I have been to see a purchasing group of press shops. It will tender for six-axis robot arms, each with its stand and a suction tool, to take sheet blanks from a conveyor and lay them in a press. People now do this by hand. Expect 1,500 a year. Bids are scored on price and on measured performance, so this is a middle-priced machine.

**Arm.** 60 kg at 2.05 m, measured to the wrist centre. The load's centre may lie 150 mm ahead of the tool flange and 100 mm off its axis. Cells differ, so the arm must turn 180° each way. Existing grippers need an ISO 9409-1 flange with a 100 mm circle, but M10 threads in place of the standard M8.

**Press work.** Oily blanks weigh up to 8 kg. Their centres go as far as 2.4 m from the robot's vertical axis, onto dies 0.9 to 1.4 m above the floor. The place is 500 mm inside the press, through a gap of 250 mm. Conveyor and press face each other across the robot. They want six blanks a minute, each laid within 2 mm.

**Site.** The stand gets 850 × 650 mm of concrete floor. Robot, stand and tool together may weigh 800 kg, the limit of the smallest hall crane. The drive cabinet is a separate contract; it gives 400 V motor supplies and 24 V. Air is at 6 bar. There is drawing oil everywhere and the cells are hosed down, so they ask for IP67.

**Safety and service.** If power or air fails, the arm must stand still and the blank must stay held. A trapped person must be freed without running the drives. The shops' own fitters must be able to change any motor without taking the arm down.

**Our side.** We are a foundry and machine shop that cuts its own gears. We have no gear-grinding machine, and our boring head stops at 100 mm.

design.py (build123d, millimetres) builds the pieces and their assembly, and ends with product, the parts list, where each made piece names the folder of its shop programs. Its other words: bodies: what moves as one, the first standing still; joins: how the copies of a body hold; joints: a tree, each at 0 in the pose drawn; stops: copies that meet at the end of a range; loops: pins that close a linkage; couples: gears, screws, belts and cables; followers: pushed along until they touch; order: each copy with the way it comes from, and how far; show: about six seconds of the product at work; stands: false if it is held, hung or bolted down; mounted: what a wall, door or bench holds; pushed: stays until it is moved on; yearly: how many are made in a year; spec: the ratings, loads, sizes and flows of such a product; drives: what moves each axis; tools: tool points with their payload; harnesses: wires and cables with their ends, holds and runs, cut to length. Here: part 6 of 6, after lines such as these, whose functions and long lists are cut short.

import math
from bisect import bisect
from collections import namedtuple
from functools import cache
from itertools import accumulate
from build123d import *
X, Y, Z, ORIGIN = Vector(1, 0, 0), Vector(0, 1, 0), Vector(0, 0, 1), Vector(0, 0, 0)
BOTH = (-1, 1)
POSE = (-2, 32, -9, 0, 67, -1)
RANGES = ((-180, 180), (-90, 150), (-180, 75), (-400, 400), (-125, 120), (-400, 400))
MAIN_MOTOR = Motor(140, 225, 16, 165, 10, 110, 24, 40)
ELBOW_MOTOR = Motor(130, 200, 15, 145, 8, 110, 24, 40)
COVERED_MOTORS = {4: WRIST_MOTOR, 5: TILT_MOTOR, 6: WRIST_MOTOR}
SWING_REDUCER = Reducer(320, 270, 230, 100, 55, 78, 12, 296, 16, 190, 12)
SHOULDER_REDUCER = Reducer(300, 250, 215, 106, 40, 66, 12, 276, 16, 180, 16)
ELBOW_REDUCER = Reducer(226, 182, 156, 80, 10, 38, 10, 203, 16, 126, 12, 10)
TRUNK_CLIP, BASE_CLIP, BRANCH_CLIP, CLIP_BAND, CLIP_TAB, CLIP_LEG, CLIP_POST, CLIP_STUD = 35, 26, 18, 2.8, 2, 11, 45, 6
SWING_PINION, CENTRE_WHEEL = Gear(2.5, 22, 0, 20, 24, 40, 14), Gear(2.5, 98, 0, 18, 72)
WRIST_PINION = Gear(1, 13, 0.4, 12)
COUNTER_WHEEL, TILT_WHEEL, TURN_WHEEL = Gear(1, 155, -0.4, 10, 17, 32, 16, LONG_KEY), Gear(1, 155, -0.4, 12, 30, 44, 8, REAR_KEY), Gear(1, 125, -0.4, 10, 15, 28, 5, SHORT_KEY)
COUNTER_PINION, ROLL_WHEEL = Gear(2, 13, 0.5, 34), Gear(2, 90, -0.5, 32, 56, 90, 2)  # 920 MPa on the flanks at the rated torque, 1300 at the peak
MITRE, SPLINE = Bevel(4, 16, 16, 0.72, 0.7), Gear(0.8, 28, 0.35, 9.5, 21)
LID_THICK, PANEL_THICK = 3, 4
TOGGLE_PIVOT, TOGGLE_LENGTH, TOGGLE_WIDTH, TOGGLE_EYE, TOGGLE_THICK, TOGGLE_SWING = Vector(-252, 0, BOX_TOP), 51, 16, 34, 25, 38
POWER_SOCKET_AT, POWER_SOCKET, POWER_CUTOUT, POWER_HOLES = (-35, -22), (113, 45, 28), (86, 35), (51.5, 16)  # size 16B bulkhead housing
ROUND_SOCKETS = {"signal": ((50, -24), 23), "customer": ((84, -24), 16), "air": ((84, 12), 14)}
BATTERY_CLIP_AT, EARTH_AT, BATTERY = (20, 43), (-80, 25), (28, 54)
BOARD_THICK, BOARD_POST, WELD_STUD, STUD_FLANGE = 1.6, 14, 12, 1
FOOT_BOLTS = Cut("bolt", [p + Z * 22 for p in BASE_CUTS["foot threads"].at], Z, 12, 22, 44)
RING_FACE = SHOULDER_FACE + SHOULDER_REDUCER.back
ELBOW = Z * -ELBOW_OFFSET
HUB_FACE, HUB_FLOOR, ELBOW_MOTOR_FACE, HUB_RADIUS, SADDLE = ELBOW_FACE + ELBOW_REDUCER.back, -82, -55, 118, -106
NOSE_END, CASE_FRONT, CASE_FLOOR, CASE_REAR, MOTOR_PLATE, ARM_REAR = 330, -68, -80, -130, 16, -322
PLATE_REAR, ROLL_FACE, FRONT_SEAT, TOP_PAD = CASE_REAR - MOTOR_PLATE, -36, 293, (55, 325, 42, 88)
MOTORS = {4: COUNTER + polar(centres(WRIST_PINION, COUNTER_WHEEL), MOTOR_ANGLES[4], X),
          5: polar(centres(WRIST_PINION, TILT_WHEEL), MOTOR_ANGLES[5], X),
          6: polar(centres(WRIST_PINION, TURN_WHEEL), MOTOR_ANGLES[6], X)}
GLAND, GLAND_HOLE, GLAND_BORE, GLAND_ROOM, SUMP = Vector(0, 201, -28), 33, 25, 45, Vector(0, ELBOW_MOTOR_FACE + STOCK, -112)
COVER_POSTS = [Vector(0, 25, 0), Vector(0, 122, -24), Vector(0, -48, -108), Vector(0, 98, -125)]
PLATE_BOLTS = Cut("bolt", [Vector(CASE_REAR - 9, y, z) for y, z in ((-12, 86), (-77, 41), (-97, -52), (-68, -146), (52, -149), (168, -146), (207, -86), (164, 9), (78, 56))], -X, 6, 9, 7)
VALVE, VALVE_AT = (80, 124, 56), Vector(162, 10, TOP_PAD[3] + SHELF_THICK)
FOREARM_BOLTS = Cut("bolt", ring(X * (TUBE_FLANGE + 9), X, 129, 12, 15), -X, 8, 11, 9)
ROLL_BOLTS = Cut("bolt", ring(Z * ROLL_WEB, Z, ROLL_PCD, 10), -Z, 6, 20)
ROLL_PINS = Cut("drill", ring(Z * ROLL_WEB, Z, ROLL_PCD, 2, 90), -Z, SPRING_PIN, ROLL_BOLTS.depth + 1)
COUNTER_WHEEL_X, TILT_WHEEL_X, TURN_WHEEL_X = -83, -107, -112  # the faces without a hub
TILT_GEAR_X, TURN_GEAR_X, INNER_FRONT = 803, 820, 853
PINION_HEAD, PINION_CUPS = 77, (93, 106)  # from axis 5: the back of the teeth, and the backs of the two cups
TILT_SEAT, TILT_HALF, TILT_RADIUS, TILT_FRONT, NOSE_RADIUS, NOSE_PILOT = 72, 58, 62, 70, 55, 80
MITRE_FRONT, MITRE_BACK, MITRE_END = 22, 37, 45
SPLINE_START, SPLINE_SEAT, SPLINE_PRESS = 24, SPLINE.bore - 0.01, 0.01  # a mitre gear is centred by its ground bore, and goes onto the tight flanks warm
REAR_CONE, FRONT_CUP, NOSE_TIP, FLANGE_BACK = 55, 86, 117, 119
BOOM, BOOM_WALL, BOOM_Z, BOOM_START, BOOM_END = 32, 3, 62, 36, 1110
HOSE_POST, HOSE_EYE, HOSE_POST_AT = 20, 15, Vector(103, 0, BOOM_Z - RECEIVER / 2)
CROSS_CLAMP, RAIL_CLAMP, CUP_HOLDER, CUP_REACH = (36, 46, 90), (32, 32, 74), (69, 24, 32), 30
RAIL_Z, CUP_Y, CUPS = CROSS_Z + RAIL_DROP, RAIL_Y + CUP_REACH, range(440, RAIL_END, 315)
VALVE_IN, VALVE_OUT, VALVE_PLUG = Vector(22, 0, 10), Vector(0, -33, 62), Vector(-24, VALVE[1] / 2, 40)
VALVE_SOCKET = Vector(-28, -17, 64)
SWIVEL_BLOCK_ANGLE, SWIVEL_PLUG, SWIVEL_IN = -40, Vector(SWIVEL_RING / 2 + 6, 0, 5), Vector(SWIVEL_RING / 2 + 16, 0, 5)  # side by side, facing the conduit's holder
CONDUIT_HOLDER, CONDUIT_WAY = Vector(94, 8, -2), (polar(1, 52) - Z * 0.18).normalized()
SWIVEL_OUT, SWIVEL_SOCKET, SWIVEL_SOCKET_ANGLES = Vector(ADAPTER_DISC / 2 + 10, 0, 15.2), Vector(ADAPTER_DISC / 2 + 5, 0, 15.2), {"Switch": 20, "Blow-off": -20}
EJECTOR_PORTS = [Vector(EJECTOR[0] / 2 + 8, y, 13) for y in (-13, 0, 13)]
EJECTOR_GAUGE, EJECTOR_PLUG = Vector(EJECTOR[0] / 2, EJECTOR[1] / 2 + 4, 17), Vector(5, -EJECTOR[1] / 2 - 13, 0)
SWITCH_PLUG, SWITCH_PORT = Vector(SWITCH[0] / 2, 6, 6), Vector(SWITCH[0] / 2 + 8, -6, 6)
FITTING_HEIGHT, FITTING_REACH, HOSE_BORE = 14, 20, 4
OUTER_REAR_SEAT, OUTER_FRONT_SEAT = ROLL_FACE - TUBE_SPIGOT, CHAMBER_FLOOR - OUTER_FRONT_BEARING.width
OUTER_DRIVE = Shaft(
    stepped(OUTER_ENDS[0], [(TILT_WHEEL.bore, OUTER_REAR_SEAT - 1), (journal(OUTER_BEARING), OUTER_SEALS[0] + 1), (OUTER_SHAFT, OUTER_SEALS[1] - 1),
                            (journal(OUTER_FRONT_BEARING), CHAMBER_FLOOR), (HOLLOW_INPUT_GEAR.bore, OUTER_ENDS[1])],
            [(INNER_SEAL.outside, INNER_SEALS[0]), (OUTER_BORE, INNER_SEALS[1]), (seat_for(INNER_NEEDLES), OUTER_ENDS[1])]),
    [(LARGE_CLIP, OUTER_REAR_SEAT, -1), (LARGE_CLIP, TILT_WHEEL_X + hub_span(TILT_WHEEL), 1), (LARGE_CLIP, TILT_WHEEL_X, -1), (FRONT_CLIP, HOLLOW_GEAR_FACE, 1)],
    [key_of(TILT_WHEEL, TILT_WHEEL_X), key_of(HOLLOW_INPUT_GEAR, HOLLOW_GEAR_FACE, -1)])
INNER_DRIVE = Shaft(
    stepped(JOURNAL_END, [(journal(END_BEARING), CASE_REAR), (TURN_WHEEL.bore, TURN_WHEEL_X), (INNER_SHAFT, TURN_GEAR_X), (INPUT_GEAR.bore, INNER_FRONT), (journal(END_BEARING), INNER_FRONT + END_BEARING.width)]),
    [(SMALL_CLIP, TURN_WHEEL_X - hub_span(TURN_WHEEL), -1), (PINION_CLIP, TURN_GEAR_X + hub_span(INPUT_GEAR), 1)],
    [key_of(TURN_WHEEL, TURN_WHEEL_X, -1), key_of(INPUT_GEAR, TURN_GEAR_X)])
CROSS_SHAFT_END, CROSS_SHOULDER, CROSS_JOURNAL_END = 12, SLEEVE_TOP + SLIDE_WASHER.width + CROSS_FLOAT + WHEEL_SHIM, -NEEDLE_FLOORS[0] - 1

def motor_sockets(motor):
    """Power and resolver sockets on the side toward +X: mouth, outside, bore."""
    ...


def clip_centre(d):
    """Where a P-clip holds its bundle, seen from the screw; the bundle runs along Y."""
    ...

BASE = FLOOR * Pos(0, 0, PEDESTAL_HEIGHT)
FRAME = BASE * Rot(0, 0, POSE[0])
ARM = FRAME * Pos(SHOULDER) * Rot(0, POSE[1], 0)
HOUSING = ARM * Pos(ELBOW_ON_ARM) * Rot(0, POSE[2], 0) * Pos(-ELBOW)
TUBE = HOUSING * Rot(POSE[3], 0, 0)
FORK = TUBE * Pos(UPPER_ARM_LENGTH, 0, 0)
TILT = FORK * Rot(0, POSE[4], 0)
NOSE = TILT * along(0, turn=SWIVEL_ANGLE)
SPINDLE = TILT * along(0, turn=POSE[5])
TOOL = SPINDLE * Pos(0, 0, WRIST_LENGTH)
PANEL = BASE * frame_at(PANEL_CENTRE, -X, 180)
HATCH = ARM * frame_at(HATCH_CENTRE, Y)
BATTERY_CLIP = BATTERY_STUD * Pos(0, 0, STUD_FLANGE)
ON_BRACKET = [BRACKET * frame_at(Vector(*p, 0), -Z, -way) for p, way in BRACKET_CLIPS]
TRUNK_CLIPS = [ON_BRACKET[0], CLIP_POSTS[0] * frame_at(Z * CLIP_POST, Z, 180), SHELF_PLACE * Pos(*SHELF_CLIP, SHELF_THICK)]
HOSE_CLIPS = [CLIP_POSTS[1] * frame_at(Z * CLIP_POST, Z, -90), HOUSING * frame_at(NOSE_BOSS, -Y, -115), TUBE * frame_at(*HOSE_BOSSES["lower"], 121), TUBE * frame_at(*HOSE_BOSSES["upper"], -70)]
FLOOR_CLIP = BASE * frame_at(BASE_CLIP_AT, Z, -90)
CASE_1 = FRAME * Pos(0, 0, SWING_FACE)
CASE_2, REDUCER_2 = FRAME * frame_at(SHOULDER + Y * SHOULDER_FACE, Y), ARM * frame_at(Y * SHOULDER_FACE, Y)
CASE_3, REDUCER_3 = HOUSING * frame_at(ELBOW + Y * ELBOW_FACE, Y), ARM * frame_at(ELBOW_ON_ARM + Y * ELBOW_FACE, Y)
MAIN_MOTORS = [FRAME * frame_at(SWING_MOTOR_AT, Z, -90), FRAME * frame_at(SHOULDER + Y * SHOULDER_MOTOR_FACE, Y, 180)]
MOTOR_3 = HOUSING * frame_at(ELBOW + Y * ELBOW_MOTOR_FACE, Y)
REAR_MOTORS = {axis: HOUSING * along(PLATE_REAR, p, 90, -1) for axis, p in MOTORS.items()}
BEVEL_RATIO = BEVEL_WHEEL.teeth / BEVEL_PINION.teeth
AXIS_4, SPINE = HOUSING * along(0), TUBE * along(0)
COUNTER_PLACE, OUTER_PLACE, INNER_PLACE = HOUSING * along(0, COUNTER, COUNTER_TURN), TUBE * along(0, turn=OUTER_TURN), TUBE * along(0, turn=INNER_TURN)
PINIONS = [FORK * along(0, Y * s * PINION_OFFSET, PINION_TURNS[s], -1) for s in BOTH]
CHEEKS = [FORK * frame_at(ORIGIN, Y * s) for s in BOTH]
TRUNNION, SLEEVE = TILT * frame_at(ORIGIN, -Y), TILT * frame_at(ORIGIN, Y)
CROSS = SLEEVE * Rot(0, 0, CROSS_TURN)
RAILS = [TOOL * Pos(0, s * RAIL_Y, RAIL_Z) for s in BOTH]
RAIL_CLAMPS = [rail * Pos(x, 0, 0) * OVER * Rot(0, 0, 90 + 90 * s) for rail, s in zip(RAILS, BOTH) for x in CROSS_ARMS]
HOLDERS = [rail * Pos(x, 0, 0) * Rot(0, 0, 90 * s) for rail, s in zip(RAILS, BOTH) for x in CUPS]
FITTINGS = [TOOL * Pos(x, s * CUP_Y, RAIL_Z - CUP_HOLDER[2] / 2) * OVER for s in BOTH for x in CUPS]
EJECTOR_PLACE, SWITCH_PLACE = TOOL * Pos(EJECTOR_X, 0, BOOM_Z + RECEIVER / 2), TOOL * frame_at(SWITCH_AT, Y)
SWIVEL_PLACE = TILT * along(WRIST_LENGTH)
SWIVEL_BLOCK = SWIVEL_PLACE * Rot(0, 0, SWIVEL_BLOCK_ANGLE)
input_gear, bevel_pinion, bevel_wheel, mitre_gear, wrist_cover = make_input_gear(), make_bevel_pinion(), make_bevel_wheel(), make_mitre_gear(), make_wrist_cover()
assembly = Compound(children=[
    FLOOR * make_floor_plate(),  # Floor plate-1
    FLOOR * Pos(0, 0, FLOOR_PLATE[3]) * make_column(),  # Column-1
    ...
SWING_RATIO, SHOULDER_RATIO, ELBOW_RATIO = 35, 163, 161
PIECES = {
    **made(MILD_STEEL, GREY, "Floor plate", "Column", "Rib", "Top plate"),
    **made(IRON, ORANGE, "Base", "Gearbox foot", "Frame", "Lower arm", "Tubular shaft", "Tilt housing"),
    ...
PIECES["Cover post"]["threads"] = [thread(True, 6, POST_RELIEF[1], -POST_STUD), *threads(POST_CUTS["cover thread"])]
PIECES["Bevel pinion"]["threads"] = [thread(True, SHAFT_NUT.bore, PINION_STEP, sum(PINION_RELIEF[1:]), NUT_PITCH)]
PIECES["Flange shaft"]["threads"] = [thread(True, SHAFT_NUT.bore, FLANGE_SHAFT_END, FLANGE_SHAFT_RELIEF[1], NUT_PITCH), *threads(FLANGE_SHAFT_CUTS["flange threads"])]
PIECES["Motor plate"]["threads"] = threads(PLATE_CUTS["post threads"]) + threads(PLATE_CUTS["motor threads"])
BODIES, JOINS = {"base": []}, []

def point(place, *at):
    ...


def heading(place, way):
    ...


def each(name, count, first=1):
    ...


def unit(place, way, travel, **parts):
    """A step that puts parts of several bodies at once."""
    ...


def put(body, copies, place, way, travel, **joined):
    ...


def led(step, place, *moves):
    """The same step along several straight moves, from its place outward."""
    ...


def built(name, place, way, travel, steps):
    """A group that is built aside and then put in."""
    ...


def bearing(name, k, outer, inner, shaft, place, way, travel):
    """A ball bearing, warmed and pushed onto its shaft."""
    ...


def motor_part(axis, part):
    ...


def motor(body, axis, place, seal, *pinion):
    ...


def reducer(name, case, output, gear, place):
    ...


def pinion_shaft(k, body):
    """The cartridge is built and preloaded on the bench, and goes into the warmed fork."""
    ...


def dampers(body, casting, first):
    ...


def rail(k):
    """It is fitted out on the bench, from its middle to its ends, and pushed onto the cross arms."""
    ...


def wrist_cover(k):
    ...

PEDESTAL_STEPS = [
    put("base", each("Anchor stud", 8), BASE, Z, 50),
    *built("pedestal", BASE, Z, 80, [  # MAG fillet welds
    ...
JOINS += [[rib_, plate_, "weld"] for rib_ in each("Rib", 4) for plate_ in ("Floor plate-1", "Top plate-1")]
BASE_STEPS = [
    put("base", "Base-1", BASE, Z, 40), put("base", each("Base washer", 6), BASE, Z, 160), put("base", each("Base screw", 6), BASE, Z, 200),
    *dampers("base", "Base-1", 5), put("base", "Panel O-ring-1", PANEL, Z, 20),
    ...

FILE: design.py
FRAME_STEPS = [
    *built("swing", BASE, Z, 150, [
        put("frame", "Frame-1", FRAME, Z, 20), put("frame", "Deck seal-1", FRAME, -Z, 90, press="Frame-1"),
        *built("reducer 1", FRAME, -Z, 80, [*reducer("Swing", "frame", "base", "centre gear", CASE_1),
                                           put("centre gear", "Centre wheel-1", FRAME, Z, 30), put("centre gear", each("Centre wheel screw", 8), FRAME, Z, 40)]),
        put("frame", each("Swing case screw", SWING_REDUCER.case_bolts), FRAME, -Z, 110),
        *built("foot", BASE, -Z, 180, [put("base", "Gearbox foot-1", BASE, Z, 20), put("base", "Cable tube-1", BASE, Z, 80, press="Gearbox foot-1"), put("base", "Foot O-ring-1", BASE, Z, 170)]),
        put("base", each("Swing output screw", SWING_REDUCER.output_bolts), BASE, -Z, 60), put("base", "Tube grommet-1", BASE, -Z, 30, snap="Cable tube-1"),
        led(put("base", "Tube grommet-2", BASE, Z, 0, snap="Cable tube-1"), FRAME, Z * 30, X * -280)]),
    *[led(put("base", f"Foot screw-{k}", BASE, Z, 0), BASE, Z * 70, Vector(p.X, p.Y) * 0.1, Z * 20, Y * math.copysign(280, p.Y)) for k, p in enumerate(FOOT_BOLTS.at, 1)],
    put("toggle", "Stop toggle-1", BASE, Z, 60), put("base", "Toggle screw-1", BASE, Z, 80),
    put("base", "Oil plug-9", BASE, X, 40), put("frame", ["Oil plug-1", "Relief valve-1"], FRAME, Z, 40),
    *motor("frame", 1, MAIN_MOTORS[0], "Motor O-ring-1", *[put("rotor 1", copy, FRAME, -Z, 40) for copy in ("Swing pinion-1", "Pinion washer-1", "Pinion screw-1")]),
    *built("reducer 2", CASE_2, -Z, 140, reducer("Shoulder", "frame", "lower arm", "rotor 2", CASE_2)),
    put("frame", each("Shoulder case screw", SHOULDER_REDUCER.case_bolts), FRAME, -Y, 100), put("frame", each("Oil plug", 2, 2), FRAME, Y, 70),
    *motor("frame", 2, MAIN_MOTORS[1], "Motor O-ring-2"),
    *dampers("frame", "Frame-1", 1),
    put("lower arm", "Lower arm-1", ARM, -Y, 150), put("lower arm", each("Shoulder output screw", SHOULDER_REDUCER.output_bolts), ARM, -Y, 160)]
HOUSING_STEPS = [
    put("housing", "Arm housing-1", HOUSING, Z, 20),
    *built("reducer 3", CASE_3, -Z, 80, reducer("Elbow", "housing", "lower arm", "rotor 3", CASE_3)),
    put("housing", each("Elbow case screw", ELBOW_REDUCER.case_bolts), HOUSING, -Y, 70),
    *dampers("housing", "Arm housing-1", 3),
    put("housing", each("Oil plug", 2, 4), HOUSING, Y, 40), put("housing", "Oil plug-6", HOUSING, Z, 30),
    put("housing", "Front tube bearing outer ring-1", HOUSING, X, 50, press="Arm housing-1"), put("housing", "Rear tube bearing outer ring-1", HOUSING, -X, 130, press="Arm housing-1"),
    put("housing", "Countershaft bearing outer ring-1", HOUSING, -X, 120, press="Arm housing-1"),
    # A cone that lies behind a seal or in a fork is laid in its cup first, and its shaft is pressed into it there.
    put("forearm", "Front tube bearing inner ring-1", HOUSING, X, 50, press="Tubular shaft-1"), put("housing", "Tube seal-1", HOUSING, X, 20, press="Arm housing-1"),
    *built("tube", TUBE, X, 460, [
        put("forearm", "Forearm-1", TUBE, X, 20), put("forearm", "Forearm O-ring-1", TUBE, -X, 20), put("forearm", "Tubular shaft-1", TUBE, -X, 20),
        put("forearm", each("Forearm screw", len(FOREARM_BOLTS.at)), TUBE, -X, 50), put("forearm", "Outer shaft seal-1", TUBE, -X, 30, press="Tubular shaft-1"),
        put("forearm", each("Wrist dowel", 2), TUBE, X, 20, press="Forearm-1")]),
    put("forearm", "Rear tube bearing inner ring-1", HOUSING, -X, 130, press="Tubular shaft-1"),
    put("forearm", "Tube shim-1", TUBE, -X, 110),
    led(put("forearm", "Roll wheel-1", TUBE, -X, 0), HOUSING, X * -44, Vector(0, 6, -16), X * -70),  # it goes in low, under the bosses of the plate's screws
    put("forearm", each("Roll wheel screw", len(ROLL_BOLTS.at)), TUBE, -X, 120),
    put("forearm", each("Roll wheel pin", len(ROLL_PINS.at)), TUBE, -X, 120, press="Roll wheel-1"),
    *built("outer shaft", TUBE, X, 970, [put("outer shaft", "Outer drive shaft-1", TUBE, X, 20),
                                         *[put("outer shaft", f"Inner shaft seal-{k}", TUBE, X * s, 20, press="Outer drive shaft-1") for k, s in enumerate(BOTH, 1)],
                                         put("outer shaft", "Inner shaft needle bearing-1", TUBE, X, 20, press="Outer drive shaft-1")]),
    put("forearm", "Front shaft seal-1", TUBE, X, 80, press="Forearm-1"),
    *[bearing(name, 1, "forearm", "outer shaft", "Outer drive shaft-1", TUBE, X * s, 110) for name, s in zip(("Drive shaft", "Front shaft"), BOTH)],
    put("outer shaft", "Large circlip-1", TUBE, -X, 100), put("outer shaft", "Large circlip-2", TUBE, -X, 60),
    put("outer shaft", "Gear shim-1", TUBE, X, 60), led(put("outer shaft", "Front key-1", OUTER_PLACE, X, 8), OUTER_PLACE, X * 8, Z * 60),
    put("outer shaft", "Hollow input gear-1", TUBE, X, 60, press="Outer drive shaft-1"), put("outer shaft", "Front circlip-1", TUBE, X, 40),
    *built("countershaft", HOUSING, -X, 120, [
        put("countershaft", "Countershaft-1", HOUSING, X, 20), put("countershaft", "Long key-1", COUNTER_PLACE, X, 10), put("countershaft", "Counter wheel-1", HOUSING, -X, 80, press="Countershaft-1"),
        put("countershaft", "Pinion circlip-1", HOUSING, -X, 50), put("countershaft", "Countershaft bearing inner ring-1", HOUSING, X, 20, press="Countershaft-1"),
        bearing("End", 1, "housing", "countershaft", "Countershaft-1", HOUSING, -X, 20)]),
    led(put("outer shaft", "Rear key-1", OUTER_PLACE, X, 8), OUTER_PLACE, X * 3.5, Z * -50), put("tilt wheel", "Tilt wheel-1", TUBE, -X, 60), put("outer shaft", "Large circlip-3", TUBE, -X, 40),
    *built("inner shaft", TUBE, -X, 1010, [
        put("inner shaft", "Inner drive shaft-1", TUBE, X, 20), put("inner shaft", "Short key-1", INNER_PLACE, X, 10), put("turn wheel", "Turn wheel-1", TUBE, -X, 40),
        put("inner shaft", "Small circlip-1", TUBE, -X, 20), bearing("End", 2, "housing", "inner shaft", "Inner drive shaft-1", HOUSING, -X, 20)]),
    led(put("inner shaft", "Long key-2", INNER_PLACE, X, 8), INNER_PLACE, X * 8, Z * 50), put("inner shaft", "Input gear-3", TUBE, X, 50, press="Inner drive shaft-1"),
    put("inner shaft", "Pinion circlip-2", TUBE, X, 20), bearing("End", 3, "forearm", "inner shaft", "Inner drive shaft-1", TUBE, X, 20),
    put("housing", each("Plate dowel", 2), HOUSING, -X, 20, press="Arm housing-1"),
    *built("motor plate", HOUSING, -X, 40, [
        put("housing", "Motor plate-1", HOUSING, X, 20, glue="Arm housing-1"),  # anaerobic flange sealant, which only seals; the screws hold it
        put("housing", "Conduit gland-1", HOUSING, X, 40), put("housing", "Conduit gland nut-1", HOUSING, -X, 20),
        put("housing", "Gland insert-1", HOUSING, X, 50, press="Conduit gland-1")]),
    put("housing", each("Plate screw", len(PLATE_BOLTS.at)), HOUSING, -X, 40),
    # The pinions are chilled and shrunk into the warmed shaft ends, so that no force passes through the motors' bearings
    *[step for axis, name in zip(MOTORS, ("Roll", "Tilt", "Turn"))
      for step in motor("housing", axis, REAR_MOTORS[axis], f"Wrist motor O-ring-{axis - 3}", put(f"rotor {axis}", f"{name} pinion-1", HOUSING, X, 30, press=motor_part(axis, "rotor")))],
    put("housing", each("Cover post", len(COVER_POSTS)), HOUSING, -X, 180), *motor("housing", 3, MOTOR_3, "Motor O-ring-3")]
NOSE_STEPS = [
    put("tilt", "Wrist nose-1", SPINDLE, Z, 20), put("tilt", "Flange bearing outer ring-1", SPINDLE, -Z, 30, press="Wrist nose-1"),
    put("tilt", "Flange bearing outer ring-2", SPINDLE, Z, 40, press="Wrist nose-1"), put("flange", "Flange bearing inner ring-2", SPINDLE, Z, 40, press="Flange shaft-1"),
    put("flange", "Flange shim-1", SPINDLE, Z, 30), put("tilt", "Wrist seal-3", SPINDLE, Z, 20, press="Wrist nose-1"), put("flange", "Flange shaft-1", SPINDLE, Z, 110),
    put("flange", "Flange bearing inner ring-1", SPINDLE, -Z, 60, press="Flange shaft-1"),
    *[put("flange", copy, SPINDLE, -Z, 45) for copy in ("Support disc-1", "Mitre shim-1")],
    *[put("flange", copy, SPINDLE, -Z, 40) for copy in ("Mitre gear-2", "Shaft nut-3")], put("tilt", "Nose O-ring-1", SPINDLE, -Z, 70)]
WRIST_STEPS = [
    put("forearm", "Wrist fork-1", FORK, X, 20), *pinion_shaft(1, "tilt pinion shaft"), *pinion_shaft(2, "turn pinion shaft"),
    *[put("forearm", f"{name}-{k}", CHEEKS[k - 1], Z, 80, press="Wrist fork-1") for k in (1, 2) for name in ("Wrist seal", "Tilt bearing outer ring")],
    *built("tilt housing", FORK, X, 180, [put("tilt", "Tilt housing-1", FORK, X, 20), put("tilt", "Trunnion O-ring-1", TRUNNION, Z, 20), put("tilt", "Trunnion O-ring-2", SLEEVE, Z, 20)]),
    put("tilt", "Tilt bearing inner ring-2", SLEEVE, Z, 70, press="Trunnion sleeve-1"), put("tilt", "Trunnion shim-2", SLEEVE, Z, 50),
    *built("sleeve", SLEEVE, Z, 90, [put("tilt", "Trunnion sleeve-1", SLEEVE, Z, 20), put("tilt", "Needle bearing-2", SLEEVE, -Z, 35, press="Trunnion sleeve-1")]),
    put("tilt", each("Sleeve screw", 8), SLEEVE, Z, 100), put("tilt", "Slide washer-1", SLEEVE, Z, 50),
    put("cross shaft", "Float shim-1", SLEEVE, Z, 50), put("cross shaft", "Cross shaft-1", SLEEVE, Z, 120),
    *[led(put("tilt", f"Thrust {part}-1", TILT, X, 0), TILT, Y * -40, X * 120) for part in ("shim", "washer", "bearing")],
    led(put("cross mitre", "Mitre gear-1", TILT, X, 0), TILT, Y * (CROSS_SHAFT_END - 1 - MITRE_END), X * 140),
    *[put("cross shaft", copy, SLEEVE, -Z, 160) for copy in ("Cross journal-1", "Mitre screw-1")],
    *[put("cross shaft", copies, SLEEVE, Z, 60) for copies in ("Wheel shim-2", "Bevel wheel-2", each("Bevel wheel screw", 8))], put("cross shaft", each("Hub pin", 4), SLEEVE, Z, 50, press="Cross shaft-1"),
    put("tilt", "Tilt bearing inner ring-1", TRUNNION, Z, 70, press="Trunnion-1"),
    put("tilt", "Trunnion shim-1", TRUNNION, Z, 100),
    *built("trunnion", TRUNNION, Z, 100, [put("tilt", "Trunnion-1", TRUNNION, Z, 20), put("tilt", "Needle bearing-1", TRUNNION, -Z, 35, press="Trunnion-1")]),
    *[put("tilt", copies, TRUNNION, Z, 100) for copies in ("Wheel shim-1", "Bevel wheel-1", each("Trunnion screw", 8))],
    put("tilt", each("Trunnion pin", 4), TRUNNION, Z, 100, press="Trunnion-1"),
    *built("nose", SPINDLE, Z, 100, NOSE_STEPS), put("tilt", each("Nose screw", 8), SPINDLE, Z, 70),
    put("flange", "Tool flange-1", SPINDLE, Z, 20), put("flange", each("Flange screw", 8), SPINDLE, Z, 30), put("flange", each("Hub pin", 2, 5), SPINDLE, Z, 30, press="Flange shaft-1"),
    *wrist_cover(1), *wrist_cover(2)]
HARNESS_STEPS = [  # each clip is wrapped round its harness as that is laid, and only then screwed down
    put("base", "Base clip-1", BASE, Z, 180), put("base", "Long clip screw-1", BASE, Z, 180),  # through the lid's window
    {"group": "bracket", "steps": [put("frame", copies, FRAME, X, 50) for copies in ("Cable bracket-1", ["Harness clip-1", "Base clip-2", "Branch clip-5"], each("Clip screw", 3))]},
    led({"put": ["@bracket"]}, FRAME, Z * 25, X * -300), put("frame", each("Bracket screw", 2), FRAME, Z, 100),
    *built("hatch", HATCH, Z, 100, [put("lower arm", copy, HATCH, -Z, 60) for copy in ("Harness hatch-1", "Clip post-1", "Harness clip-2", "Long clip screw-2")]),
    put("lower arm", each("Hatch screw", 4), HATCH, Z, 30),
    *[put("housing", copies, HOUSING, Z, 90) for copies in ("Valve shelf-1", each("Shelf screw", 4), "Air valve-1", each("Valve screw", 2), "Harness clip-3", "Clip screw-4", "Clip post-2")],
    *[put("housing" if k < 3 else "forearm", copy, place, Z, 50) for k, place in enumerate(HOSE_CLIPS, 1) for copy in (f"Branch clip-{k}", f"Long clip screw-{k + 2}")]]
COVER_STEPS = [
    put("housing", "Cover gasket-1", HOUSING, -X, 190), put("housing", "Rear cover-1", HOUSING, -X, 190),
    *[put("housing", each(f"Rear cover {part}", len(COVER_POSTS)), HOUSING, -X, 30) for part in ("washer", "screw")],
    put("base", "Lid O-ring-1", BASE, Z, 30),
    *built("lid", BASE, Z, 60, [put("base", "Base lid-1", BASE, Z, 20), put("base", "Button guard-1", BASE, Z, 20, weld="Base lid-1"),
                                put("base", each("Board post", 8), BASE, -Z, 30, weld="Base lid-1"), put("base", each("Button cap", 6), BASE, Z, 20, snap="Base lid-1"),
                                put("base", ["Measuring board-1", "Brake board-1"], BASE, -Z, 30), put("base", each("Board screw", 8), BASE, -Z, 30)]),
    put("base", each("Lid screw", 6), BASE, Z, 30)]
TOOL_STEPS = [
    unit(TOOL, Z, 50, tilt=["Swivel ring-1"], flange=["Swivel core-1"]), put("tilt", "Swivel spacer-1", NOSE, Y, 90), put("tilt", "Swivel screw-1", NOSE, X, 40),
    put("flange", "Tool adapter-1", TOOL, Z, 20), put("flange", each("Tool screw", 6), TOOL, Z, 110),
    *built("receiver", TOOL, X, 60, [put("flange", copy, TOOL, -Z, 20) for copy in ("Boom receiver-1", "Hose post-1")]), put("flange", each("Receiver screw", 4), TOOL, X, 110),
    put("flange", "Ejector-1", TOOL, Z, 20), put("flange", each("Ejector screw", 2), TOOL, Z, 40),
    put("flange", "Boom-1", TOOL, X, 90), put("flange", "Boom pin-1", TOOL, Y, 100, press="Boom receiver-1"), put("flange", "Boom knob-1", TOOL, Z, 40),
    put("flange", "Vacuum switch-1", TOOL, Y, 20), put("flange", each("Switch screw", 2), TOOL, Y, 30),
    put("flange", each("Cross clamp", 2), TOOL, X, 620, clamp="Boom-1"), put("flange", each("Boom clamp screw", 2), TOOL, Y, 50), put("flange", "Boom plug-1", TOOL, X, 20, press="Boom-1"),
    put("flange", each("Cross arm", 2), TOOL, Y, 250), put("flange", each("Arm clamp screw", 2), TOOL, X, 40),
    *rail(0), *rail(1), put("flange", each("Arm clamp screw", len(HOLDERS), 3), TOOL, Z, 40),
    *[put("flange", f"Arm plug-{k + 1}", TOOL, Y * BOTH[k % 2], 20, press=f"Cross arm-{k // 2 + 1}") for k in range(4)],
    put("flange", each("Cup valve", len(HOLDERS)), TOOL, Z, 30), put("flange", each("Suction cup", len(HOLDERS)), TOOL, Z, 20),
    put("flange", each("Branch fitting", len(HOLDERS) - len(RAILS)) + each("Elbow fitting", len(RAILS)), TOOL, -Z, 20)]
JOINS += [[f"Cross clamp-{k}", f"Cross arm-{k}", "clamp"] for k in (1, 2)]
ORDER = [*PEDESTAL_STEPS, *BASE_STEPS, *FRAME_STEPS,
         *built("upper arm", HOUSING, Y, 60, HOUSING_STEPS), put("lower arm", each("Elbow output screw", ELBOW_REDUCER.output_bolts), ARM, -Y, 130),
         put("forearm", "Wrist O-ring-1", TUBE, X, 30), *built("wrist", TUBE, X, 70, WRIST_STEPS),
         *[led(put("forearm", each("Wrist screw", 4)[k::2], TUBE, -X, 0), TUBE, X * -45, Z * s * 120) for k, s in enumerate(BOTH)],
         put("forearm", "Oil plug-10", TUBE, Z, 30), *HARNESS_STEPS, *COVER_STEPS, *TOOL_STEPS]


# ---- Motion ----
def hinge(name, fixed, place, moving=None, way=Z, at=ORIGIN, **more):
    return {"name": name, "type": "hinge", "on": fixed, "moves": moving or name, "at": point(place, at), "axis": heading(place, way), **more}


def geared(follows, drive, ratio, *between, **more):
    return {"follows": follows, "drive": drive, "ratio": ratio, "between": list(between), **more}


def key_loop(shaft, wheel, place, keys):
    """A wheel meshes on one link while its shaft turns on the next; the key between them adds up the two motions."""
    _, d, middle = keys[0]
    return {"between": [shaft, wheel], "at": point(place, d / 2, 0, middle), "axis": heading(place, Z)}


LINKS = ["base", "frame", "lower arm", "housing", "forearm", "tilt", "flange"]
AXES = [(CASE_1, Z, Z * SWING_REDUCER.front), (ARM, Y, Y * RING_FACE), (HOUSING, Y, ELBOW + Y * HUB_FACE), (TUBE, X, X * FRONT_SEAT), (TILT, Y, ORIGIN), (SPINDLE, Z, Z * FRONT_CUP)]
JOINTS = [
    # No axis waits for another; the controller holds the other five still, and turns the wrist's motors to make up for their coupling
    *[hinge(f"axis {k + 1}", LINKS[k], place, LINKS[k + 1], way, at, range=[end - POSE[k] for end in RANGES[k]],
            after={f"axis {i + 1}": 0 for i in range(len(AXES)) if i != k}) for k, (place, way, at) in enumerate(AXES)],
    hinge("toggle", "base", BASE, at=TOGGLE_PIVOT + Z * TOGGLE_THICK / 2, range=[-TOGGLE_SWING, TOGGLE_SWING]),
    hinge("centre gear", "frame", CASE_1, at=Z * SWING_REDUCER.front),
    *[hinge(f"rotor {k}", "frame" if k < 3 else "housing", place) for k, place in enumerate([*MAIN_MOTORS, MOTOR_3], 1)],
    *[hinge(f"rotor {k}", "housing", place, way=-Z) for k, place in REAR_MOTORS.items()],
    hinge("countershaft", "housing", COUNTER_PLACE, at=Z * ROLL_FACE),
    # The tilt wheel, the turn wheel and the cross mitre have no bearings of their own: they are fast on their shafts
    hinge("tilt wheel", "housing", AXIS_4, at=Z * TILT_WHEEL_X), hinge("turn wheel", "housing", AXIS_4, at=Z * TURN_WHEEL_X),
    hinge("outer shaft", "forearm", SPINE, at=Z * OUTER_FRONT_SEAT), hinge("inner shaft", "forearm", SPINE, at=Z * INNER_FRONT),
    hinge("tilt pinion shaft", "forearm", PINIONS[0], way=-Z, at=Z * PINION_CUPS[0]), hinge("turn pinion shaft", "forearm", PINIONS[1], way=-Z, at=Z * PINION_CUPS[0]),
    hinge("cross shaft", "forearm", SLEEVE, at=Z * TILT_SEAT), hinge("cross mitre", "tilt", SLEEVE, at=Z * MITRE_BACK)]
COUPLES = [
    geared("centre gear", "axis 1", SWING_RATIO, "Swing reducer input-1", "Swing reducer output-1", unit=True),
    geared("rotor 1", "centre gear", -CENTRE_WHEEL.teeth / SWING_PINION.teeth, "Swing pinion-1", "Centre wheel-1"),
    geared("rotor 2", "axis 2", SHOULDER_RATIO, "Shoulder reducer input-1", "Shoulder reducer output-1", unit=True),
    geared("rotor 3", "axis 3", -ELBOW_RATIO, "Elbow reducer input-1", "Elbow reducer output-1", unit=True),
    geared("countershaft", "axis 4", -ROLL_WHEEL.teeth / COUNTER_PINION.teeth, "Countershaft-1", "Roll wheel-1"),
    geared("rotor 4", "countershaft", -COUNTER_WHEEL.teeth / WRIST_PINION.teeth, "Roll pinion-1", "Counter wheel-1"),
    geared("tilt pinion shaft", "axis 5", -BEVEL_RATIO, "Bevel pinion-1", "Bevel wheel-1"),
    geared("outer shaft", "tilt pinion shaft", -1, "Hollow input gear-1", "Input gear-1"),
    geared("rotor 5", "tilt wheel", -TILT_WHEEL.teeth / WRIST_PINION.teeth, "Tilt pinion-1", "Tilt wheel-1"),
    geared("cross mitre", "axis 6", -1, "Mitre gear-1", "Mitre gear-2"),
    geared("turn pinion shaft", "cross shaft", BEVEL_RATIO, "Bevel pinion-2", "Bevel wheel-2"),
    geared("inner shaft", "turn pinion shaft", -1, "Input gear-3", "Input gear-2"),
    geared("rotor 6", "turn wheel", -TURN_WHEEL.teeth / WRIST_PINION.teeth, "Turn pinion-1", "Turn wheel-1")]
LOOPS = [key_loop("outer shaft", "tilt wheel", OUTER_PLACE, OUTER_DRIVE.keys), key_loop("cross shaft", "cross mitre", CROSS, [(SPLINE, SPLINE.module * SPLINE.teeth, SPLINE_START + SPLINE.width / 2)]),
         key_loop("inner shaft", "turn wheel", INNER_PLACE, INNER_DRIVE.keys)]
DRIVES = [{"joint": f"axis {axis}", "by": [motor_part(axis, "housing"), motor_part(axis, "rotor")], "rated": rated, "peak": peak, "speed": speed, "brake": True, **({"with": f"axis {axis - 1}"} if axis > 4 else {})}
          for axis, (rated, peak, speed) in enumerate(((1960, 4900, 175), (2900, 7400, 175), (1225, 3060, 175), (300, 600, 250), (250, 400, 250), (130, 190, 360)), 1)]


def station(seconds, *angles):
    return {"move": {f"axis {k}": angle - POSE[k - 1] for k, angle in enumerate(angles, 1)}, "seconds": seconds}


SHOW = [station(1.5, -75, 30, 10, 0, 50, 100), station(0.7, -75, 48, 18, 0, 24, 100), station(0.9, -50, 15, 0, 30, 60, 100),
        station(1.6, 108, 10, 20, 0, 60, 108), station(0.7, 90, 34, 6, 0, 50, 90), station(1.2, *POSE)]


# ---- Wiring ----
# The controller stands in a cabinet of its own and reaches the robot through the sockets of the connector plate:
#   400 V three-phase from its six inverters, 12, 14, 7, 3, 5 and 3 A r.m.s. at the axes' rated torques: power socket, arm harness, motors 1 to 6, each with its earth wire
#   24 V, 4 A to lift the brakes: power socket, brake board, arm harness; a second 24 V feeds the six release buttons through a 6.3 A fuse; in a power cut a hand battery feeds them through the same socket
#   24 V, 0.2 A and RS-422: signal socket, measuring board, which reads each resolver and thermistor through screened pairs
#   3.6 V from the battery: measuring board, which then pulses the resolvers and counts their turns
#   24 V, 0.1 A for the air valve: customer socket; air at 6 bar: air inlet, valve, swivel, ejector, cups
#   24 V, 0.1 A for the tool: customer socket, the valve's sub-base, the swivel's slip rings, vacuum switch and blow-off valve; the switch answers on HELD
#   earth: power socket, a stud of its own on the connector plate, each motor, and the screens at both ends; plate, lid and motors are screwed to bare faces of their castings
# At the cell's stop buttons, and in a power cut, the cabinet first slows the arm to rest, in 0.7 s with a blank.
# Its contactors then cut the inverters and the brakes' 24 V, so that the springs close all six brakes.
# Every single wire that shares a bundle with the motors' phases is insulated for 600 V; the resolvers' pairs lie inside an earthed screen and a jacket.
# Every plug outside the connector box and the rear cover is IP67 when it is locked.
# The ejector's non-return valve keeps the vacuum if the air fails, and a cup that is off the blank shuts its own valve; the switch sees that valve's bleed.
TOOL_PINS = [("TOOL_24V", "brown"), ("BLOW_OFF", "white"), ("TOOL_0V", "blue"), ("HELD", "black")]  # pins 1 to 4, IEC 60947-5-2
MOTOR_AMPS, MOTOR_WIRES, BRAKE_AMPS = (12, 14, 7, 3, 5, 3), (4, 4, 1.5, 0.5, 0.75, 0.5), (0.9, 0.9, 0.75, 0.45, 0.55, 0.45)
BRAKE_INLET = ["+24V", "RELEASE", "GND", "GND"]
SERIAL_PAIRS = [("+24V", "GND"), ("TX_P", "TX_N"), ("RX_P", "RX_N")]
PAIR_COLOURS = [("white", "brown"), ("green", "yellow"), ("grey", "pink"), ("blue", "red")]  # DIN 47100
RESOLVER_SOCKETS = {"J2": (1, 2), "J3": (3, 4), "J4": (5, 6)}
MOTOR_PLACES = [*[(MAIN_MOTOR, p) for p in MAIN_MOTORS], (ELBOW_MOTOR, MOTOR_3), *zip(COVERED_MOTORS.values(), REAR_MOTORS.values())]


def paired_pins(pairs, columns, first, screen):
    """Net, pin and colour of each core: a twisted pair takes one column of a two-row plug, and the screen's drain wire a pin of its own."""
    return [*[(pair[row], first + k + row * columns, PAIR_COLOURS[k][row]) for k, pair in enumerate(pairs) for row in (0, 1)], ("SCREEN", screen, "black")]


SERIAL_PINS = paired_pins(SERIAL_PAIRS, 4, 1, 4)


def resolver_pairs(axis):
    return [("EXCITE", "GND"), (f"SIN{axis}", "MIDDLE"), (f"COS{axis}", "MIDDLE"), (f"PTC{axis - 1}", f"PTC{axis}" if axis < 6 else "GND")]


def resolver_pins(axis):
    """On the measuring board, where two axes share a socket."""
    return paired_pins(resolver_pairs(axis), 9, *((1, 5) if axis % 2 else (6, 14)))


def resolver_cable(socket, axis):
    return {"kind": "4x2x0.14 screened robot cable, twisted pairs", "from": socket, "to": f"resolver{axis}",
            "cores": [[net, str(pin), str(far), colour, 0.03] for (net, pin, colour), (_, far, _) in zip(resolver_pins(axis), paired_pins(resolver_pairs(axis), 5, 1, 5))]}


def end(copy, by, place, at, out, **more):
    return {"on": copy, "by": by, "at": point(place, at), "out": heading(place, out), **{k: heading(place, v) if isinstance(v, Vector) else v for k, v in more.items()}}


def clip_hold(copy, place, d):
    return {"by": copy, "at": point(place, clip_centre(d)), "along": heading(place, Y)}


def via(place, *spots):
    return [point(place, *spot) for spot in spots]


def covered(cover, *way):
    return {"via": list(way), "cover": cover}


def hose(start, finish):
    return {"kind": "PU hose 6x4 grey", "d": 6, "from": start, "to": finish}


def cup_port(rail, cup, side):
    """The port of a cup's fitting that looks toward the wrist (side -1) or away from it."""
    copy = f"Elbow fitting-{rail + 1}" if cup == len(CUPS) - 1 else f"Branch fitting-{rail * (len(CUPS) - 1) + cup + 1}"
    return end(copy, "fitting", FITTINGS[rail * len(CUPS) + cup], Vector(side * FITTING_REACH, 0, FITTING_HEIGHT), X * side)


def tool_cores(*pins):
    return [[net, str(pin), str(pin), colour, 0.1] for pin, (net, colour) in enumerate(TOOL_PINS, 1) if pin in pins]


def tool_lead(name, plug, run, *pins):
    return {"name": f"{name} lead", "ends": {"swivel": end("Swivel core-1", "M5 4", TOOL * Rot(0, 0, SWIVEL_SOCKET_ANGLES[name]), SWIVEL_SOCKET, X, keyed="by the length of its lead"), "unit": plug},
            "runs": [["swivel", *run, "unit"]], "cables": [{"kind": f"{len(pins)}x0.14 robot cable", "from": "swivel", "to": "unit", "cores": tool_cores(*pins)}]}


def motor_ends(axis):
    copy, (kind, place) = motor_part(axis, "housing"), MOTOR_PLACES[axis - 1]
    plugs, more = (("Mini-Fit 2x3", "Micro-Fit 2x5"), {"row": Y}) if axis in COVERED_MOTORS else (("M23 6", "M12 12"), {"exit": (Z, -Z, -Z)[axis - 1]})
    return {f"{name}{axis}": end(copy, by, place, mouth, X, keyed="by the length of its branch", **more) for name, by, (mouth, _, _) in zip(("motor", "resolver"), plugs, motor_sockets(kind))}


def motor_wires(axis):
    size, first, plug = f"{MOTOR_WIRES[axis - 1]} mm2 flex 600 V", 4 * axis - 3, f"motor{axis}"
    return [*[[f"{phase}{axis}", f"power.{first + k}", f"{plug}.{pin}", f"{size} black", MOTOR_AMPS[axis - 1]] for k, (phase, pin) in enumerate(zip("UVW", (1, 4, 6)))],
            ["PE", f"power.{first + 3}", f"{plug}.3", f"{size} green-yellow"],
            [f"BRAKE{axis}", f"brakes.{axis}", f"{plug}.2", "0.5 mm2 flex PTFE 600 V red", BRAKE_AMPS[axis - 1]], ["GND", f"brakes.{axis + 6}", f"{plug}.5", "0.5 mm2 flex PTFE 600 V blue", BRAKE_AMPS[axis - 1]]]


def panel_end(name, copy, by):
    return end(copy, by, PANEL, Vector(*ROUND_SOCKETS[name][0], -8), -Z)


ARM_HARNESS = {
    "name": "Arm harness", "after": "Long clip screw-6",
    "ends": {"power": end("Power socket-1", "lead", PANEL, Vector(*POWER_SOCKET_AT, PANEL_THICK - 12), -Z,
                          pins={str(k + 1): point(PANEL, POWER_SOCKET_AT[0] + 7 * (k // 4 - 3.5), POWER_SOCKET_AT[1] + 6 * (k % 4 - 1.5), PANEL_THICK - 12) for k in range(29)}),
             "customer": panel_end("customer", "Customer socket-1", "solder"), "air": panel_end("air", "Air inlet-1", "fitting"),
             "earth": end("Earth stud-1", "ring M6", PANEL, Vector(*EARTH_AT, -STUD_FLANGE), X, row=-Z),
             "release": {"board": "Brake board-1", "ref": "J1"}, "brakes": {"board": "Brake board-1", "ref": "J2"},
             **{socket: {"board": "Measuring board-1", "ref": socket, "keyed": "by colour"} for socket in RESOLVER_SOCKETS},
             "valve air": end("Air valve-1", "fitting", HOUSING, VALVE_AT + VALVE_IN + Y * (VALVE[1] / 2 + 14), Y), "valve coil": end("Air valve-1", "M12 8", HOUSING, VALVE_AT + VALVE_PLUG, Y),
             **{name: plug for axis in range(1, 7) for name, plug in motor_ends(axis).items()}},
    "holds": {**{name: clip_hold(f"Harness clip-{k}", place, TRUNK_CLIP) for k, (name, place) in enumerate(zip(("frame", "arm", "shelf"), TRUNK_CLIPS), 1)},
              "base": clip_hold("Base clip-1", FLOOR_CLIP, BASE_CLIP), "riser": clip_hold("Base clip-2", ON_BRACKET[1], BASE_CLIP),
              "motors": clip_hold("Branch clip-5", ON_BRACKET[2], BRANCH_CLIP),
              "hood": {"at": point(HOUSING, 165, 100, 12), "along": heading(HOUSING, Vector(-0.8, 0.2, -0.55).normalized())},
              "gland": {"by": "Conduit gland-1", "at": point(HOUSING, GLAND + X * CASE_REAR), "along": heading(HOUSING, X)}},
    "runs": [covered("tape", "power", 80, "base"), ["customer", 150, "base"], ["air", 165, "base"], covered("tape", "brakes", 200, "base"),
             *[[socket, length, "base"] for socket, length in zip(RESOLVER_SOCKETS, (185, 195, 195))], ["power", 185, "release"], ["power", 80, "earth"],
             # The harness lies greased in a wide bow on the base's floor, and rolls there: axis 1 twists it over its whole length.
             covered("sleeve", "base", 670, *via(BASE, (-210, 45, 35), (-115, 100, 26), (-20, 120, 26), (30, 70, 28), (10, 15, 65), (0, -5, 150), (0, 4, 230)), "riser"),
             covered("sleeve", "riser", 132, "frame"), covered("sleeve", "riser", 110, "motors"),
             covered("sleeve", "motors", 285, *via(FRAME, (-18, -5, 500), (-62, -12, 545)), "motor1"), ["motors", 235, *via(FRAME, (-4, 8, 490), (-36, 8, 525)), "resolver1"],
             covered("sleeve", "motors", 295, *via(FRAME, (-3, 45, 460), (5, 130, 474)), "motor2"), ["motors", 340, *via(FRAME, (-3, 40, 480), (5, 130, 516)), "resolver2"],
             covered("conduit 29", "frame", 780, *via(FRAME, (15, -205, 340), (60, -238, 400), (125, -236, 470)), *via(ARM, (0, -175, 40), (0, -160, 140)), "arm"),
             covered("conduit 29", "arm", 1005, *via(ARM, (0, -195, 700), (0, -225, 840)), *via(HOUSING, (30, -300, -115), (110, -265, -5), (230, -160, 85)), "shelf"),
             covered("grey sleeve", "shelf", 285, *via(HOUSING, (290, 30, 114), (252, 86, 88), (205, 94, 42)), "hood"),
             covered("sleeve", "hood", 335, *via(HOUSING, (80, 132, -22), (-20, 180, -30)), "gland"),
             covered("sleeve", "hood", 280, *via(HOUSING, (128, 92, -50), (116, 76, -110), (122, 50, -170)), "motor3"), ["hood", 260, *via(HOUSING, (120, 96, -50), (104, 84, -105), (104, 72, -140)), "resolver3"],
             ["shelf", 330, *via(HOUSING, (290, 90, 114), (235, 150, 108)), "valve air"], ["shelf", 385, *via(HOUSING, (290, 90, 130), (210, 165, 138)), "valve coil"],
             *[covered("tape", "gland", length, f"motor{axis}") for axis, length in zip(MOTORS, (155, 240, 345))],
             *[["gland", length, f"resolver{axis}"] for axis, length in zip(MOTORS, (185, 255, 360))]],
    "wires": [*[wire for axis in range(1, 7) for wire in motor_wires(axis)], ["PE", "power.29", "earth.1", "2.5 mm2 600 V green-yellow"],
              *[[net, f"power.{24 + pin}", f"release.{pin}", f"0.75 mm2 600 V {colour}", sum(BRAKE_AMPS) / (1 + (net == "GND"))] for pin, (net, colour) in enumerate(zip(BRAKE_INLET, ("red", "orange", "blue", "blue")), 1)]],
    "cables": [*[resolver_cable(socket, axis) for socket, axes in RESOLVER_SOCKETS.items() for axis in axes],
               {"kind": "6x0.14 robot cable 600 V", "from": "customer", "to": "valve coil", "cores": [*tool_cores(1, 2, 3, 4), ["VALVE", "5", "5", "grey", 0.1], ["VALVE_0V", "6", "6", "pink", 0.1]]},
               hose("air", "valve air")]}
HARNESSES = [
    ARM_HARNESS,
    {"name": "Signal lead", "after": "Long clip screw-6", "ends": {"socket": panel_end("signal", "Signal socket-1", "solder"), "board": {"board": "Measuring board-1", "ref": "J1"}},
     "runs": [["socket", 190, "board"]],
     "cables": [{"kind": "3x2x0.14 screened cable, twisted pairs", "from": "socket", "to": "board", "cores": [[net, str(pin), str(pin), colour, 0.2] for net, pin, colour in SERIAL_PINS]}]},
    {"name": "Battery lead", "after": "Long clip screw-6",
     "ends": {"cell": end("Battery-1", "lead", BATTERY_CLIP, clip_centre(BATTERY[0]) + Y * BATTERY[1] / 2, Y), "board": {"board": "Measuring board-1", "ref": "J5"}},
     "runs": [["cell", 100, "board"]], "wires": [["BATTERY", "cell.1", "board.1", "AWG24 red", 0.01], ["GND", "cell.2", "board.2", "AWG24 black", 0.01]]},

    {"name": "Wrist hose", "ends": {"valve": end("Air valve-1", "fitting", HOUSING, VALVE_AT + VALVE_OUT, X),
                                    "socket": end("Air valve-1", "M8 4", HOUSING, VALVE_AT + VALVE_SOCKET, X),
                                    "swivel": end("Swivel ring-1", "fitting", SWIVEL_BLOCK, SWIVEL_IN, Y), "slip rings": end("Swivel ring-1", "M5 4", SWIVEL_BLOCK, SWIVEL_PLUG, Y)},
     "holds": {**{name: clip_hold(f"Branch clip-{k}", HOSE_CLIPS[k - 1], BRANCH_CLIP) for k, name in enumerate(("shelf", "nose", "under", "forearm"), 1)},
               "holder": {"by": "Swivel ring-1", "at": point(SWIVEL_PLACE, CONDUIT_HOLDER), "along": heading(SWIVEL_PLACE, CONDUIT_WAY)}},
     "runs": [["valve", 79, "shelf"], ["socket", 85, "shelf"], covered("conduit 13", "shelf", 312, *via(HOUSING, (290, -70, 130), (265, -100, 40), (268, -95, -35)), "nose"),
              covered("conduit 13", "nose", 820, *via(HOUSING, (400, -50, -170), (500, -10, -350), (610, -10, -170)), "under"),  # the slack that axis 4 winds up
              covered("conduit 13", "under", 315, *via(TUBE, (745, -120, -10), (735, -100, 50)), "forearm"),
              covered("conduit 13", "forearm", 560, *via(FORK, (-45, -10, 112), (85, 10, 85), (150, 45, -25), (125, 100, -95)), "holder"), ["holder", 72, "swivel"], ["holder", 46, "slip rings"]],
     "cables": [hose("valve", "swivel"), {"kind": "4x0.14 robot cable", "from": "socket", "to": "slip rings", "cores": tool_cores(1, 2, 3, 4)}]},
    {"name": "Ejector hose", "ends": {"swivel": end("Swivel core-1", "fitting", TOOL, SWIVEL_OUT, X), "ejector": end("Ejector-1", "fitting", EJECTOR_PLACE, EJECTOR_PORTS[1], X)},
     "holds": {"post": {"by": "Hose post-1", "at": point(TOOL, HOSE_POST_AT - Z * HOSE_EYE), "along": heading(TOOL, X)}},
     "runs": [["swivel", 34, "post", 210, *via(TOOL, (150, -20, 30), (180, -32, 65), (160, -8, 104)), "ejector"]], "cables": [hose("swivel", "ejector")]},
    {"name": "Gauge hose", "ends": {"ejector": end("Ejector-1", "fitting", EJECTOR_PLACE, EJECTOR_GAUGE, X), "switch": end("Vacuum switch-1", "fitting", SWITCH_PLACE, SWITCH_PORT, X)},
     "runs": [["ejector", 60, "switch"]], "cables": [{"kind": "PU hose 4x2.5", "d": 4, "from": "ejector", "to": "switch"}]},
    tool_lead("Switch", end("Vacuum switch-1", "M5 4", SWITCH_PLACE, SWITCH_PLUG, X), [105, *via(TOOL, (125, 42, 22), (142, 36, 40))], 1, 3, 4),
    tool_lead("Blow-off", end("Ejector-1", "M5 4", EJECTOR_PLACE, EJECTOR_PLUG, -Z), [60], 2, 3),
    *[{"name": f"Vacuum hose {k + 1}", "ends": {"ejector": end("Ejector-1", "fitting", EJECTOR_PLACE, EJECTOR_PORTS[2 * k], X), "cup": cup_port(k, 0, -1)},
       "holds": {"tie": {"tie": "Boom-1", "at": point(TOOL, 300, s * (BOOM / 2 + 3.2), BOOM_Z), "along": heading(TOOL, X)}},
       "runs": [["ejector", 235, *via(TOOL, (165, s * 18, 135), (215, s * 20, 120)), "tie", 260, *via(TOOL, (355, s * 110, 70)), "cup"]], "cables": [hose("ejector", "cup")]} for k, s in enumerate(BOTH)],
    # From cup to cup the hoses run in loops, which let the holders be moved for another blank: over the first cross arm, and under the second.
    *[{"name": f"Rail hose {2 * k + i + 1}", "ends": {"near": cup_port(k, i, 1), "far": cup_port(k, i + 1, -1)},
       "runs": [["near", length, *via(TOOL, *[(CUPS[i] + CUPS.step * share, s * (CUP_Y + out), z) for share in (0.35, 0.65)]), "far"]], "cables": [hose("near", "far")]}
      for k, s in enumerate(BOTH) for i, (length, out, z) in enumerate(((350, 0, 10), (350, 25, 165)))]]
# The ejector draws the air out of each cup through its holder and fitting, at 0.8 bar of vacuum.
FLOWS = [{"of": "air", "bar": 0.8, "in": point(holder, CUP_REACH, 0, CUP_HOLDER[2] / 2 + 12), "out": point(fitting, 2 - FITTING_REACH, 0, FITTING_HEIGHT), "bore": 3}
         for holder, fitting in zip(HOLDERS, FITTINGS)]
ROBOT_GRAMS, PEDESTAL_AND_TOOL_GRAMS = 435000, 248000  # the second is an estimate
product = {
    "name": "Six-axis industrial robot, 60 kg at 2.05 m, with pedestal and press boom",
    "yearly": 1500,
    "pieces": PIECES,
    "bodies": BODIES,
    "joins": JOINS,
    "joints": JOINTS,
    "couples": COUPLES,
    "loops": LOOPS,
    "followers": [{"joint": "toggle", "between": ["Stop toggle-1", "Frame-1"], "pushed": True}],
    "stops": [{"joint": "toggle", "at": s * TOGGLE_SWING, "between": ["Stop toggle-1", pin]} for s, pin in zip(BOTH, each("Damper", 2, 5))],
    "drives": DRIVES,
    "tools": [{"on": "Tool flange-1", "at": point(TOOL), "payload_kg": 60}],
    "harnesses": HARNESSES,
    "order": ORDER,
    "show": SHOW,
    "stands": False,
    "mounted": ["Floor plate-1", *each("Anchor stud", 8)],
    "spec": {"grams": ROBOT_GRAMS + PEDESTAL_AND_TOOL_GRAMS, "mates": [["Tool flange-1", "PCD 100"]], "flows": FLOWS},
}
